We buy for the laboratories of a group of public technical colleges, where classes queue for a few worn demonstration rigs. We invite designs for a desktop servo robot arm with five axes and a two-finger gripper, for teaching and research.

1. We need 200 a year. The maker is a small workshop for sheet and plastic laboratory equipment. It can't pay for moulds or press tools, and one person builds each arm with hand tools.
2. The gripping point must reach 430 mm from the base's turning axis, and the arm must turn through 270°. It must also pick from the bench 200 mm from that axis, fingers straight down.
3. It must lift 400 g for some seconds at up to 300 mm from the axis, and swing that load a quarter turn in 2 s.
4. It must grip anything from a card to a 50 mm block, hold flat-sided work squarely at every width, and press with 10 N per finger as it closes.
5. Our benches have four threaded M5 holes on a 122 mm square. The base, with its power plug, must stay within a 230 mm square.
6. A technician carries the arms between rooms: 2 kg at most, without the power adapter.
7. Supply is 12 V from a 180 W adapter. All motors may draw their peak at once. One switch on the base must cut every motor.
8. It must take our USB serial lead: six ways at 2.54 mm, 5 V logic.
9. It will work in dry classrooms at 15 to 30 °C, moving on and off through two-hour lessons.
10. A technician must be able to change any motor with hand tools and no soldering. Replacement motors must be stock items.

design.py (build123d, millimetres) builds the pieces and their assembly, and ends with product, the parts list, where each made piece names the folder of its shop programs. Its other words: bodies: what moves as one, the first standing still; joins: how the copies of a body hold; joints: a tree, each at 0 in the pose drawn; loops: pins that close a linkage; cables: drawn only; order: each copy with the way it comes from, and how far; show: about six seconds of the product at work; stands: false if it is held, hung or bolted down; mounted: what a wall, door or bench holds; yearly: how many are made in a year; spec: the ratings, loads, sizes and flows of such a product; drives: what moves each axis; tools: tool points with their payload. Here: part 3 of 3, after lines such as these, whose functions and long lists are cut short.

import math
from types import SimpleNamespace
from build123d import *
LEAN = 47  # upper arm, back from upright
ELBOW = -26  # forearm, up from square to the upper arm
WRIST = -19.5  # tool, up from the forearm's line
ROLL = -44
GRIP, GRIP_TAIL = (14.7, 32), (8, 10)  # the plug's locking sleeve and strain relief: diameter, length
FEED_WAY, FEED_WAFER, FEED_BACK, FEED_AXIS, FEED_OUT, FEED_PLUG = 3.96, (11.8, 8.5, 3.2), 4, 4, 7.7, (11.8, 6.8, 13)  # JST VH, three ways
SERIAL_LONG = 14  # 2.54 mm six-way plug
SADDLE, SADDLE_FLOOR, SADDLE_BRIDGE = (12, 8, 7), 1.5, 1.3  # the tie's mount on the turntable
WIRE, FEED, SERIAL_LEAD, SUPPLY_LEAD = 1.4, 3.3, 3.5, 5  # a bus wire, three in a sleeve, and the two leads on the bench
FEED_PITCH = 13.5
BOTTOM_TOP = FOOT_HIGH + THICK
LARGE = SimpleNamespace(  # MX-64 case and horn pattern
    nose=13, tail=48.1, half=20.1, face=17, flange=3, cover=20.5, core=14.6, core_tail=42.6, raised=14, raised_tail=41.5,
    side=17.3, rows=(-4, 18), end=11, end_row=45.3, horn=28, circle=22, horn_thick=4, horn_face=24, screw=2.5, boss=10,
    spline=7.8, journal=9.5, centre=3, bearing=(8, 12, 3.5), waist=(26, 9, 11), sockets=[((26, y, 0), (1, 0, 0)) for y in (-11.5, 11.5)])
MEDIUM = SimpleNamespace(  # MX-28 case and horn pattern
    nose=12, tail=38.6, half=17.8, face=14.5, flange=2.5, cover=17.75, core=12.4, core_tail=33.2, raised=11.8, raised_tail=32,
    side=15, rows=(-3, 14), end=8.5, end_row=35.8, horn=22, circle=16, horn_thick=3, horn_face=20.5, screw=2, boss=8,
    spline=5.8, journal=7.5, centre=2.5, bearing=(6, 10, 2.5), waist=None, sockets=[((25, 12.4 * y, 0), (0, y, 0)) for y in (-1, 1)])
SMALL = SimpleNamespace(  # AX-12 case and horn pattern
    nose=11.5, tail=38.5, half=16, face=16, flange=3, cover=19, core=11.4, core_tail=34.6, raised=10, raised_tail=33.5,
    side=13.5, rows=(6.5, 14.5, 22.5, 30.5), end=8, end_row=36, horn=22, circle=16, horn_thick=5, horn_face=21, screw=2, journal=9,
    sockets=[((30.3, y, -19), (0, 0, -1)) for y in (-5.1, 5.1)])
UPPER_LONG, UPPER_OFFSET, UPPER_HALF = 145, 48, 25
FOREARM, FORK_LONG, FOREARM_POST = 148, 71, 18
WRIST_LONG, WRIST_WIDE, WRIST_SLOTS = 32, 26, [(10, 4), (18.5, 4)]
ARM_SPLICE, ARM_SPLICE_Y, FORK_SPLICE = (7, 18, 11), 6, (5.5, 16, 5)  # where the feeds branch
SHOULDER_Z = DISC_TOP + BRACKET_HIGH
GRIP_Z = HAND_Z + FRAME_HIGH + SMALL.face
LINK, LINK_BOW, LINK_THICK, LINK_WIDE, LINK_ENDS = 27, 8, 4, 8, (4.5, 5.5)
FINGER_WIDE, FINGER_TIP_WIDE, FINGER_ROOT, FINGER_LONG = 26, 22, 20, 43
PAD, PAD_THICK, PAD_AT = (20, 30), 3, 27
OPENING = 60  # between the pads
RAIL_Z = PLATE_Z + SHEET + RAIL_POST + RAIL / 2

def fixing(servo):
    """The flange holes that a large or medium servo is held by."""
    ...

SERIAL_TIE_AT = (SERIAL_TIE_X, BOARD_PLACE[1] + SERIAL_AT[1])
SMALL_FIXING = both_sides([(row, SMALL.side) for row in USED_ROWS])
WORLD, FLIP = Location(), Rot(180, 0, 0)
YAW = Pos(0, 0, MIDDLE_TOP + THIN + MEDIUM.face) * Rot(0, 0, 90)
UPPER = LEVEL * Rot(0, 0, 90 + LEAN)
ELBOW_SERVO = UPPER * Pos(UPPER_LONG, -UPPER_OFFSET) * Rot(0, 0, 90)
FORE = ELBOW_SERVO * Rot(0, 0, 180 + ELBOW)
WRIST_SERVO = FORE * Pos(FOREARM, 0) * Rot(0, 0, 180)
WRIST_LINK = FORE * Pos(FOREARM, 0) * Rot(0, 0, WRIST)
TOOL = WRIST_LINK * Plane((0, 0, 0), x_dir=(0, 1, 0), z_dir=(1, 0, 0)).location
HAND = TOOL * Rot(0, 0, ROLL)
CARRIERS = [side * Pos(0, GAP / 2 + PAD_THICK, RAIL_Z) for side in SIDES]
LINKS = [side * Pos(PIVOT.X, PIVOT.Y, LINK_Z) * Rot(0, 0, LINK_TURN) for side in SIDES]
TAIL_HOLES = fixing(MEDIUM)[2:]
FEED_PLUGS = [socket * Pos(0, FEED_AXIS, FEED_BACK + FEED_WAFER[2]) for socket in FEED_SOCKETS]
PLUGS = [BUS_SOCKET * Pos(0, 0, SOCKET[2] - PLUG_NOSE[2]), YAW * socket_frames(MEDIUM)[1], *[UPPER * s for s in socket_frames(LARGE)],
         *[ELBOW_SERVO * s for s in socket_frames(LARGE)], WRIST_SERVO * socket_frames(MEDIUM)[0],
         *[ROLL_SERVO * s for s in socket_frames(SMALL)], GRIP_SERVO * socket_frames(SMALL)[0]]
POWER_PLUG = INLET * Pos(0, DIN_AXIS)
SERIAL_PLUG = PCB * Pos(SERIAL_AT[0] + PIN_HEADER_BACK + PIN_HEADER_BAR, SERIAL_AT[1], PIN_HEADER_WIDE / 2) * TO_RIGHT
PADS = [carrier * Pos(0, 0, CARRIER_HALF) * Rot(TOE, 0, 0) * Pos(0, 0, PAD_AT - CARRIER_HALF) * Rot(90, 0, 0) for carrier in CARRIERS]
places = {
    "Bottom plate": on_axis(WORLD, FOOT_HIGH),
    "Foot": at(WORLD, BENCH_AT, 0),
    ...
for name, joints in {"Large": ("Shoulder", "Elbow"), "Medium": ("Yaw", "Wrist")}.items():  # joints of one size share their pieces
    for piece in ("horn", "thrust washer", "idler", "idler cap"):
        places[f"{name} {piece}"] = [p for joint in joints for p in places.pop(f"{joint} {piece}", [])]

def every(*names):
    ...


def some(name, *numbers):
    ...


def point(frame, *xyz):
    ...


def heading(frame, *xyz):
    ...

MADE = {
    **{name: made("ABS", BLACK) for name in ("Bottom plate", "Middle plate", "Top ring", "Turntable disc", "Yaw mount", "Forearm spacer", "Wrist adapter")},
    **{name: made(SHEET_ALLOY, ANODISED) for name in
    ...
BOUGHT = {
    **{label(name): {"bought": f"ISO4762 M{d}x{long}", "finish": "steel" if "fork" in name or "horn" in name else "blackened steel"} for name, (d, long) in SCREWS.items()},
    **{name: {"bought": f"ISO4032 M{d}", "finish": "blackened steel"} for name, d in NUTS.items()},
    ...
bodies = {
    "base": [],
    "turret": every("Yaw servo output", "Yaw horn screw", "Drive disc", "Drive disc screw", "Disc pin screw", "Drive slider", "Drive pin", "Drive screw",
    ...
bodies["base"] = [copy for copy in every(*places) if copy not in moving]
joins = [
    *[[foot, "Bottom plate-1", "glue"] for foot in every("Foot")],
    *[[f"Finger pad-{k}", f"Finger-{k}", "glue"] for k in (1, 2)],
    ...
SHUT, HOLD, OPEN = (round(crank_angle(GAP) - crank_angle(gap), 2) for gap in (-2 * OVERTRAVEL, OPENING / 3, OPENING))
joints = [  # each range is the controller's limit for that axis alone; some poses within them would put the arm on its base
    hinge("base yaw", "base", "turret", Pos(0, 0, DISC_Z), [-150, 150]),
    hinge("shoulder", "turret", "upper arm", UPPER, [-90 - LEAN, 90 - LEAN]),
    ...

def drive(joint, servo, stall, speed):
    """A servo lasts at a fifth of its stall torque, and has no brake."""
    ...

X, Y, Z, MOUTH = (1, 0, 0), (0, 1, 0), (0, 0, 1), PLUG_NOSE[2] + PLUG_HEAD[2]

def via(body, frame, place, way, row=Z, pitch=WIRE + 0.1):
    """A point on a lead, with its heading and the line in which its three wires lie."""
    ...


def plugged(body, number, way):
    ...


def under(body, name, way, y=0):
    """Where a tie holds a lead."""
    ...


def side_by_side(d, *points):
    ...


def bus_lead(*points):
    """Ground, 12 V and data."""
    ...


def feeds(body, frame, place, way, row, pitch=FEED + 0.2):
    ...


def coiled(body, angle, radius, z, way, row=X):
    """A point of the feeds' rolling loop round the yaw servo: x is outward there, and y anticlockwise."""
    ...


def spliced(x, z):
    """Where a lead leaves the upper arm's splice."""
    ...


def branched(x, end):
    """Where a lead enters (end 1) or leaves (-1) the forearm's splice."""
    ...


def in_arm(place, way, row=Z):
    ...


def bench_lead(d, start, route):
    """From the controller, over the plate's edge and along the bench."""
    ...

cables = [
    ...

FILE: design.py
    *side_by_side(FEED, feeds("base", FEED_PLUGS[1], (0, 0, FEED_PLUG[2]), Z, X, FEED_PITCH), feeds("base", WORLD, (-56, 11, 37), Z, Y, 10.5),
                  feeds("base", WORLD, (-52, 14, 52), (0.4, 0.5, 1), (0.3, 1, -0.5), 6), feeds("base", WORLD, (-46, 32, 63), (0.2, 0.9, -0.3), (1, 0.1, -0.9), 4.5),
                  feeds("base", WORLD, (-42, 45, 52), (0.6, 0.9, -0.9), (1, -1, -0.3)), under("base", "Base tie", 1),
                  coiled("base", 77, 52, 49, (-0.1, -1, 0)), coiled("base", 52, 52, 50, (0, -1, 0)), coiled("base", 24, 49, 49, (0, -1, 0)),
                  coiled("base", 11, 49, 60, Z), coiled("turret", 26, 49, 71, Y), coiled("turret", 58, 47, 71, (0, 1, 0.15), (0.6, 0, 0.4)),
                  coiled("turret", 84, 41, 80, (-0.4, 0.7, 1), (0.3, -0.6, 0.7)), coiled("turret", 90, 38, 91, (-0.2, 0, 0.7), (0, -1, 0)),
                  under("turret", "Saddle tie", -1, SADDLE[1] / 2), feeds("turret", WORLD, (12, 92, 106), (0.4, 1.2, 0.1), X, 4),
                  feeds("turret", WORLD, (35, 119, 135), (0.2, -0.6, 0.7), (1, -0.2, -0.2)), feeds("upper arm", UPPER, (64, 51, -19), (0.2, -0.6, 0.6), (0, 0.4, 1), 4.5),
                  feeds("upper arm", UPPER, (65, UPPER_HALF + 1, -11.3), (0, -1, 0), Z),
                  feeds("upper arm", places["Arm splice"][0], (0, ARM_SPLICE[1] / 2, ARM_SPLICE[2] / 2), (0, -1, 0), Z)),
    *bus_lead(spliced(-0.8, 3), in_arm((55, -13, -9), (-1, 0, 0.7)), in_arm((40, -11.5, 0), (-1, 0, 0.1)), plugged("upper arm", 3, -1)),
    *bus_lead(spliced(-2.4, 8), in_arm((57, -9, -7), (-1, 0, 0.3)), in_arm((51.5, 0, -3), (0, 1, 0.3)), in_arm((42, 11.5, 0), (-1, 0, 0)), plugged("upper arm", 4, -1)),
    *bus_lead(spliced(0.8, 8), in_arm((75, -12, -9), (1, 0, -0.1)), in_arm((116, 3, -10), (1, 0.5, 0.1)), in_arm((144, 7, -3), (1, 0, 0.2)),
              in_arm((156.5, -4, 0), (0, -1, 0)), plugged("upper arm", 5, -1)),
    *bus_lead(spliced(0.8, 3), in_arm((75, -12, -14), X), in_arm((112, -4, -14), (1, 0.3, 0.1)), in_arm((126, -1, -7), (1, 0, 0.8), (-0.6, 0, 1)),
              in_arm((133.5, -11, 0), (0, -1, 0.1)), plugged("upper arm", 6, -1)),
    *bus_lead(spliced(2.4, 3), in_arm((74, -9, -14), X), in_arm((96, 10, -14), (1, 1, 0), (-1, 1, 1)), under("upper arm", "Arm tie", -1),
              in_arm((140, 12, -11), (1, -0.3, 0.2), (0, 1, 1)), in_arm((168, 4, 4), (1, -0.3, 0.6)), in_arm((189, -14, 14), (0.1, -1, 0)),
              in_arm((173, -34, 4), (-0.6, -1, -0.4)), via("forearm", FORE, (8, 19, -8), (1, -0.3, -0.5)), branched(0, 1)),
    *bus_lead(branched(1, -1), via("forearm", FORE, (66, 17, -14), (0.7, 0.7, 1), (-1, -0.3, 0.9)), via("forearm", FORE, (82, 22, 8), (1, 0, 0.3), (-0.3, 0, 1)),
              via("forearm", FORE, (115, 22.5, 1), (1, 0, -0.2)), plugged("forearm", 7, -1)),
    *bus_lead(branched(-1, -1), via("forearm", FORE, (63, 3, -19), (0, -1, 0.3)), via("forearm", FORE, (63.5, -9, -14), (0.1, -1, 0.4)),
              via("forearm", FORE, (73, -16.5, -9), (1, 0, 0.2)), via("forearm", FORE, (85, -15, -6.5), (1, 0.2, 0)), under("forearm", "Post tie", -1),
              via("forearm", FORE, (105, -15, -6.5), (1, -0.6, 0)), via("forearm", FORE, (122, -33, 6), (1, -0.6, 0.2)),
              via("wrist", WRIST_LINK, (8, -38, 0), (1, 0.1, -0.7), (0.6, 0, 1)), via("wrist", WRIST_LINK, (22, -32, -22), (0, 0.8, -0.6), (1, 0, 0.1)),
              under("wrist", "Wrist tie", -1, WRIST_WIDE / 2), under("wrist", "Wrist tie", -1, -WRIST_WIDE / 2),
              via("wrist", WRIST_LINK, (22, 26, -18), (0.3, 0.5, 1), (1, 0, -0.3)), via("wrist", WRIST_LINK, (35, 30.3, -5.1), X), plugged("wrist", 8, -1)),
    *bus_lead(plugged("wrist", 9, 1), via("wrist", WRIST_LINK, (39, 36.5, 2), (0, 0.6, -1), Y), via("wrist", WRIST_LINK, (43, 47, -10), (0.4, 1, -0.4), (0.5, 0, 1)),
              via("wrist", WRIST_LINK, (58, 67, -15), (1, 1, -0.3), (0.5, 0, 1)), via("hand", WRIST_LINK, (96, 83, -24), (1, 0, -0.6), (0.6, 0, 1)),
              via("hand", WRIST_LINK, (116, 68, -40), (0, -1, 0), (0.6, 0, 1)), via("hand", WRIST_LINK, (96, 39, -34), (-0.8, -1, 0.3)),
              via("hand", HAND, (37, -5.1, GRIP_Z - 28), (-1, 0, 0), Y), plugged("hand", 10, -1)),
    bench_lead(SUPPLY_LEAD, [(point(POWER_PLUG, 0, 0, GRIP[1] + GRIP_TAIL[1]), Y), ([8, 146, 14], [1, 0.5, -0.6])],
               [(60, 152, 1, 0), (170, 131, 1, -0.4), (246, 91, 1, -0.2), (350, 95, 1, 0)]),
    bench_lead(SERIAL_LEAD, [(point(SERIAL_PLUG, 0, 0, SERIAL_LONG), X), ([*SERIAL_TIE_AT, BOTTOM_TOP + SERIAL_LEAD / 2], X), ([97, 60, 9], [0.5, 1, -0.2])],
               [(122, 108, 1, 1), (168, 122, 1, -0.3), (246, 85, 1, -0.2), (330, 56, 1, -0.8)]),
]


# ---------------------------------------------------------------- order of assembly
def put(copies, frame=WORLD, way=(0, 0, 1), travel=30):
    return {"put": copies, "from": heading(frame, *way), "travel": travel}


def group(name, *steps):
    return {"group": name, "steps": list(steps)}


def plug_in(number):
    return put([f"Bus plug-{number}"], PLUGS[number - 1], travel=6)


def from_both_sides(name, frame, travel=12):
    copies = every(name)
    return [put(copies[: len(copies) // 2], frame, ABOVE, travel), put(copies[len(copies) // 2:], frame, BELOW, travel)]


def load_nuts(name, frame, servo, points):
    """Each slides in from the side, behind its flange."""
    sides = [X if x == servo.end_row else (0, math.copysign(1, y), 0) for x, y in points]
    return [put([copy for k, copy in enumerate(every(name)) if sides[k % len(sides)] == way], frame, way, 8) for way in dict.fromkeys(sides)]


def dress(joint, frame, size, k):
    """A servo with its thrust washer and horn."""
    return [{"put": every(f"{joint} servo case", f"{joint} servo output")}, put([f"{size} thrust washer-{k}"], frame), put([f"{size} horn-{k}"], frame),
            put(every(f"{joint} horn screw"), frame)]


def pitch_servo(joint, frame, servo, size, k, idler_number, points):
    return [group(f"{joint} idler", {"put": [f"{size} idler-{idler_number}"]}, put(every(f"{joint} bearing outer ring", f"{joint} bearing inner ring"), frame, BELOW)),
            group(f"{joint} servo", *dress(joint, frame, size, k), put([f"@{joint} idler"], frame, BELOW), put([f"{size} idler cap-{idler_number}"], frame, BELOW),
                  put(every(f"{joint} cap screw"), frame, BELOW), *load_nuts(f"{joint} flange nut", frame, servo, points))]


def small_servo(joint, frame, holder):
    """A small servo on its frame, screwed from behind."""
    return group(f"{joint} servo", {"put": every(f"{joint} servo case", f"{joint} servo output")}, *load_nuts(f"{joint} flange nut", frame, SMALL, SMALL_FIXING),
                 put([holder], frame, BELOW), put(every(f"{joint} flange screw"), frame, BELOW))


def finger_group(k):
    carrier = CARRIERS[k - 1]
    return group(f"finger {k}", {"put": [f"Finger carrier-{k}"]}, put(some("Finger insert", 2 * k - 1, 2 * k), carrier, Y), put([f"Finger-{k}"], carrier),
                 put(some("Finger screw", 2 * k - 1, 2 * k), carrier, (0, -1, 0)), put([f"Finger pad-{k}"], PADS[k - 1]))


def tied(*names):
    return {"put": every(*names), "in_place": "tied"}


ABOVE, BELOW = (0, 0, 1), (0, 0, -1)
SIDE_SCREWS = {name: from_both_sides(f"{name} screw", UPPER) for name in ("Shoulder flange", "Elbow flange", "Cross post")}
# Rail and link eyes are greased. Each joint's zero is measured on the finished arm and stored, which takes out the play of its screw holes.
# The turntable lifts off with the arm once the top ring's screws are out; the controller's plugs pull out sideways between the lower posts.
order = [
    group("controller", {"put": every("Controller board")}, put(every("Power socket")), put(every("Power switch", "Switch rocker")),
          put(every("Serial header", "Serial header pins")), put(every("Bus socket")), put(every("Feed socket"))),
    {"put": every("Bottom plate")}, put(every("Foot"), way=BELOW), put(every("Controller tray")), put(every("Board standoff")), put(every("Tray screw"), way=BELOW),
    put(["@controller"]), put(every("Board screw")), put(every("Lower post")), put(every("Bottom screw"), way=BELOW),
    group("yaw servo", *dress("Yaw", YAW, "Medium", 1), *load_nuts("Yaw flange nut", YAW, MEDIUM, fixing(MEDIUM)), put(every("Yaw mount"), way=BELOW),
          put(every("Yaw flange washer"), way=BELOW), put(every("Yaw flange screw"), way=BELOW)),
    group("middle tier", {"put": every("Middle plate")}, put(["@yaw servo"]), put(every("Mount screw")), put(every("Mount nut"), way=BELOW),
          put(every("Upper post")), put(every("Upper post screw"), way=BELOW)),
    put(["@middle tier"], travel=60), put(every("Middle screw")), plug_in(2),
    group("drive disc", {"put": every("Drive disc")}, put(some("Drive pin", 7, 8)), put(every("Disc pin screw"), way=BELOW)),
    put(["@drive disc"]), put(every("Drive disc screw")), put(every("Drive slider")),
    group("turntable", {"put": every("Turntable disc")}, put(every("Shoulder bracket")), put(every("Bracket screw"), travel=50),
          put(every("Bracket washer"), way=BELOW), put(every("Bracket nut"), way=BELOW), put(some("Drive pin", *range(1, 7)), way=BELOW),
          put(every("Drive screw"), travel=50), put(every("Turntable bearing outer ring", "Turntable bearing inner ring"), way=BELOW),
          put(every("Disc screw")), put(every("Tie saddle")), put(every("Saddle screw")), put(every("Disc nut"), way=BELOW)),
    put(["@turntable"], travel=40), put(every("Top ring"), travel=60), put(every("Top ring screw")),
    plug_in(1), put(every("Feed plug"), FEED_PLUGS[0], travel=12), tied("Base tie", "Saddle tie"),
    *pitch_servo("Shoulder", UPPER, LARGE, "Large", 1, 1, fixing(LARGE)), *pitch_servo("Elbow", ELBOW_SERVO, LARGE, "Large", 2, 2, fixing(LARGE)),
    group("upper arm", {"put": ["Upper arm side-2"]}, put(["@Shoulder servo"], UPPER), SIDE_SCREWS["Shoulder flange"][1],
          put(["@Elbow servo"], UPPER), SIDE_SCREWS["Elbow flange"][1], put(every("Cross post"), UPPER), SIDE_SCREWS["Cross post"][1],
          put(["Upper arm side-1"], UPPER), *[steps[0] for steps in SIDE_SCREWS.values()]),
    put(["@upper arm"], travel=60), *from_both_sides("Shoulder fork screw", UPPER), *[plug_in(k) for k in (3, 4, 5, 6)],
    put(every("Arm splice"), UPPER, Y), tied("Splice tie", "Arm tie"),
    *pitch_servo("Wrist", WRIST_SERVO, MEDIUM, "Medium", 2, 1, TAIL_HOLES),
    group("forearm", {"put": every("Forearm fork")}, put(every("Forearm screw"), FORE, (-1, 0, 0), 80), *[put([copy], FORE, X) for copy in every("Forearm spacer")],
          put(every("Forearm post"), FORE, X), put(every("Wrist seat"), FORE, X), put(every("Seat screw"), FORE, X), put(["@Wrist servo"], FORE, X),
          *from_both_sides("Wrist flange screw", FORE)),
    put(["@forearm"], FORE, X, 50), *from_both_sides("Elbow fork screw", FORE), plug_in(7), put(every("Fork splice"), FORE, Y), tied("Fork tie", "Post tie"),
    group("roll frame", {"put": every("Roll frame")}, put(every("Roll frame insert"), TOOL)), small_servo("Roll", TOOL, "@roll frame"),
    group("wrist", {"put": every("Wrist fork")}, *[put([copy], TOOL) for copy in every("Wrist adapter")], put(["@Roll servo"], TOOL),
          put(every("Adapter screw"), TOOL, BELOW, 40)),
    put(["@wrist"], TOOL, travel=40), *from_both_sides("Wrist fork screw", FORE), plug_in(8), plug_in(9), tied("Wrist tie"),
    group("hand hub", {"put": every("Hand hub")}, put(every("Hub insert"), HAND)), put(["@hand hub"], HAND), put(every("Hand screw"), HAND),
    small_servo("Gripper", HAND, "Gripper frame-1"), put(["@Gripper servo"], HAND), put(every("Hub screw"), HAND, travel=45),
    *load_nuts("Gripper plate nut", HAND, SMALL, SMALL_FIXING), put(every("Gripper plate"), HAND), put(every("Gripper plate screw"), HAND),
    group("crank", {"put": every("Crank")}, put(every("Crank insert"), HAND)),
    put(["@crank"], HAND), put(every("Crank screw"), HAND), put(every("Pivot bush"), HAND), put(every("Link"), HAND), put(every("Pivot screw"), HAND),
    finger_group(1), finger_group(2),
    group("rail", {"put": every("Rail")}, put(["@finger 1"], HAND, Y, 70), put(["@finger 2"], HAND, (0, -1, 0), 70), put(every("Rail post"), HAND, BELOW)),
    put(["@rail"], HAND), put(every("Rail post screw"), HAND, BELOW, 12), plug_in(10),
    put(every("Power plug"), way=Y, travel=40), put(every("Serial plug"), way=X, travel=50), tied("Serial tie"),
]


def pose(seconds, *angles):
    """A move of the six servos, from the base out."""
    return {"move": {joint["name"]: angle for joint, angle in zip(joints, angles)}, "seconds": seconds}


def pointing_down(height):
    """Shoulder, elbow and wrist, with the fingertips that high over the bench."""
    upper, rise = math.hypot(UPPER_LONG, UPPER_OFFSET), height + RAIL_Z + FINGER_LONG - SHOULDER_Z
    span, slope = math.hypot(WORK_RADIUS, rise), math.atan2(rise, WORK_RADIUS)
    arm = math.degrees(slope + math.acos((upper**2 + span**2 - FOREARM**2) / (2 * upper * span)) + math.atan2(UPPER_OFFSET, UPPER_LONG))
    forearm = math.degrees(slope - math.acos((FOREARM**2 + span**2 - upper**2) / (2 * FOREARM * span)))
    return [round(angle, 1) for angle in (arm - 90 - LEAN, forearm - arm + 90 - ELBOW, -90 - forearm - WRIST)]


WORK_RADIUS, PICK, LIFT = 210, 6, 60  # the work's distance from the base's axis, and the fingertips' heights
PAYLOAD = 0.4  # kg, lifted for some seconds at up to 300 mm: it takes the three pitch servos past their lasting torque, but to under half of stall
product = {
    "name": "Desktop servo robot arm",
    "yearly": 200,
    "pieces": {**{name: {"folder": name.lower().replace(" ", "_"), **piece} for name, piece in MADE.items()}, **BOUGHT},
    "bodies": bodies,
    "joins": joins,
    "joints": joints,
    "loops": [{"between": [f"link {k}", f"finger {k}"], "at": point(link, LINK, 0, 0), "axis": heading(link, 0, 0, 1)} for k, link in enumerate(LINKS, 1)],
    "drives": [drive("base yaw", "Yaw", 2.5, 330), drive("shoulder", "Shoulder", 6.0, 380), drive("elbow", "Elbow", 6.0, 380),
               drive("wrist pitch", "Wrist", 2.5, 330), drive("wrist roll", "Roll", 1.5, 350), drive("gripper", "Gripper", 1.5, 350)],
    "tools": [{"on": "Finger pad-1", "at": point(CARRIERS[0], 0, -PAD_THICK, PAD_AT), "payload_kg": PAYLOAD}],
    "cables": cables,
    "order": order,
    "show": [
        pose(1.1, -50, *pointing_down(LIFT), -ROLL, OPEN),
        pose(0.5, -50, *pointing_down(PICK), -ROLL, OPEN),
        pose(0.4, -50, *pointing_down(PICK), -ROLL, HOLD),
        pose(0.5, -50, *pointing_down(LIFT), -ROLL, HOLD),
        pose(1.2, 70, *pointing_down(LIFT), 90 - ROLL, HOLD),
        pose(0.5, 70, *pointing_down(PICK), 90 - ROLL, HOLD),
        pose(0.4, 70, *pointing_down(PICK), 90 - ROLL, OPEN),
        pose(0.5, 70, *pointing_down(LIFT), 90 - ROLL, OPEN),
        pose(1.2, 0, 0, 0, 0, 0, 0),
    ],
    "stands": False,
    "mounted": ["Bottom plate-1"],  # bolted to the bench
    "spec": {"grams": 1550, "volts": 12, "watts": 180,  # the mass is an estimate, without the adapter
             "work": [{"drive": "gripper", "by": "motor", "out": "finger 1", "travel": OPENING / 2, "newtons": 10, "rated": 1500}],
             "loads": [{"on": "Finger-1", "newtons": 10 * PAYLOAD, "way": [0, 0, -1]}, {"joint": "gripper", "newton_metres": 1.5}]},
}
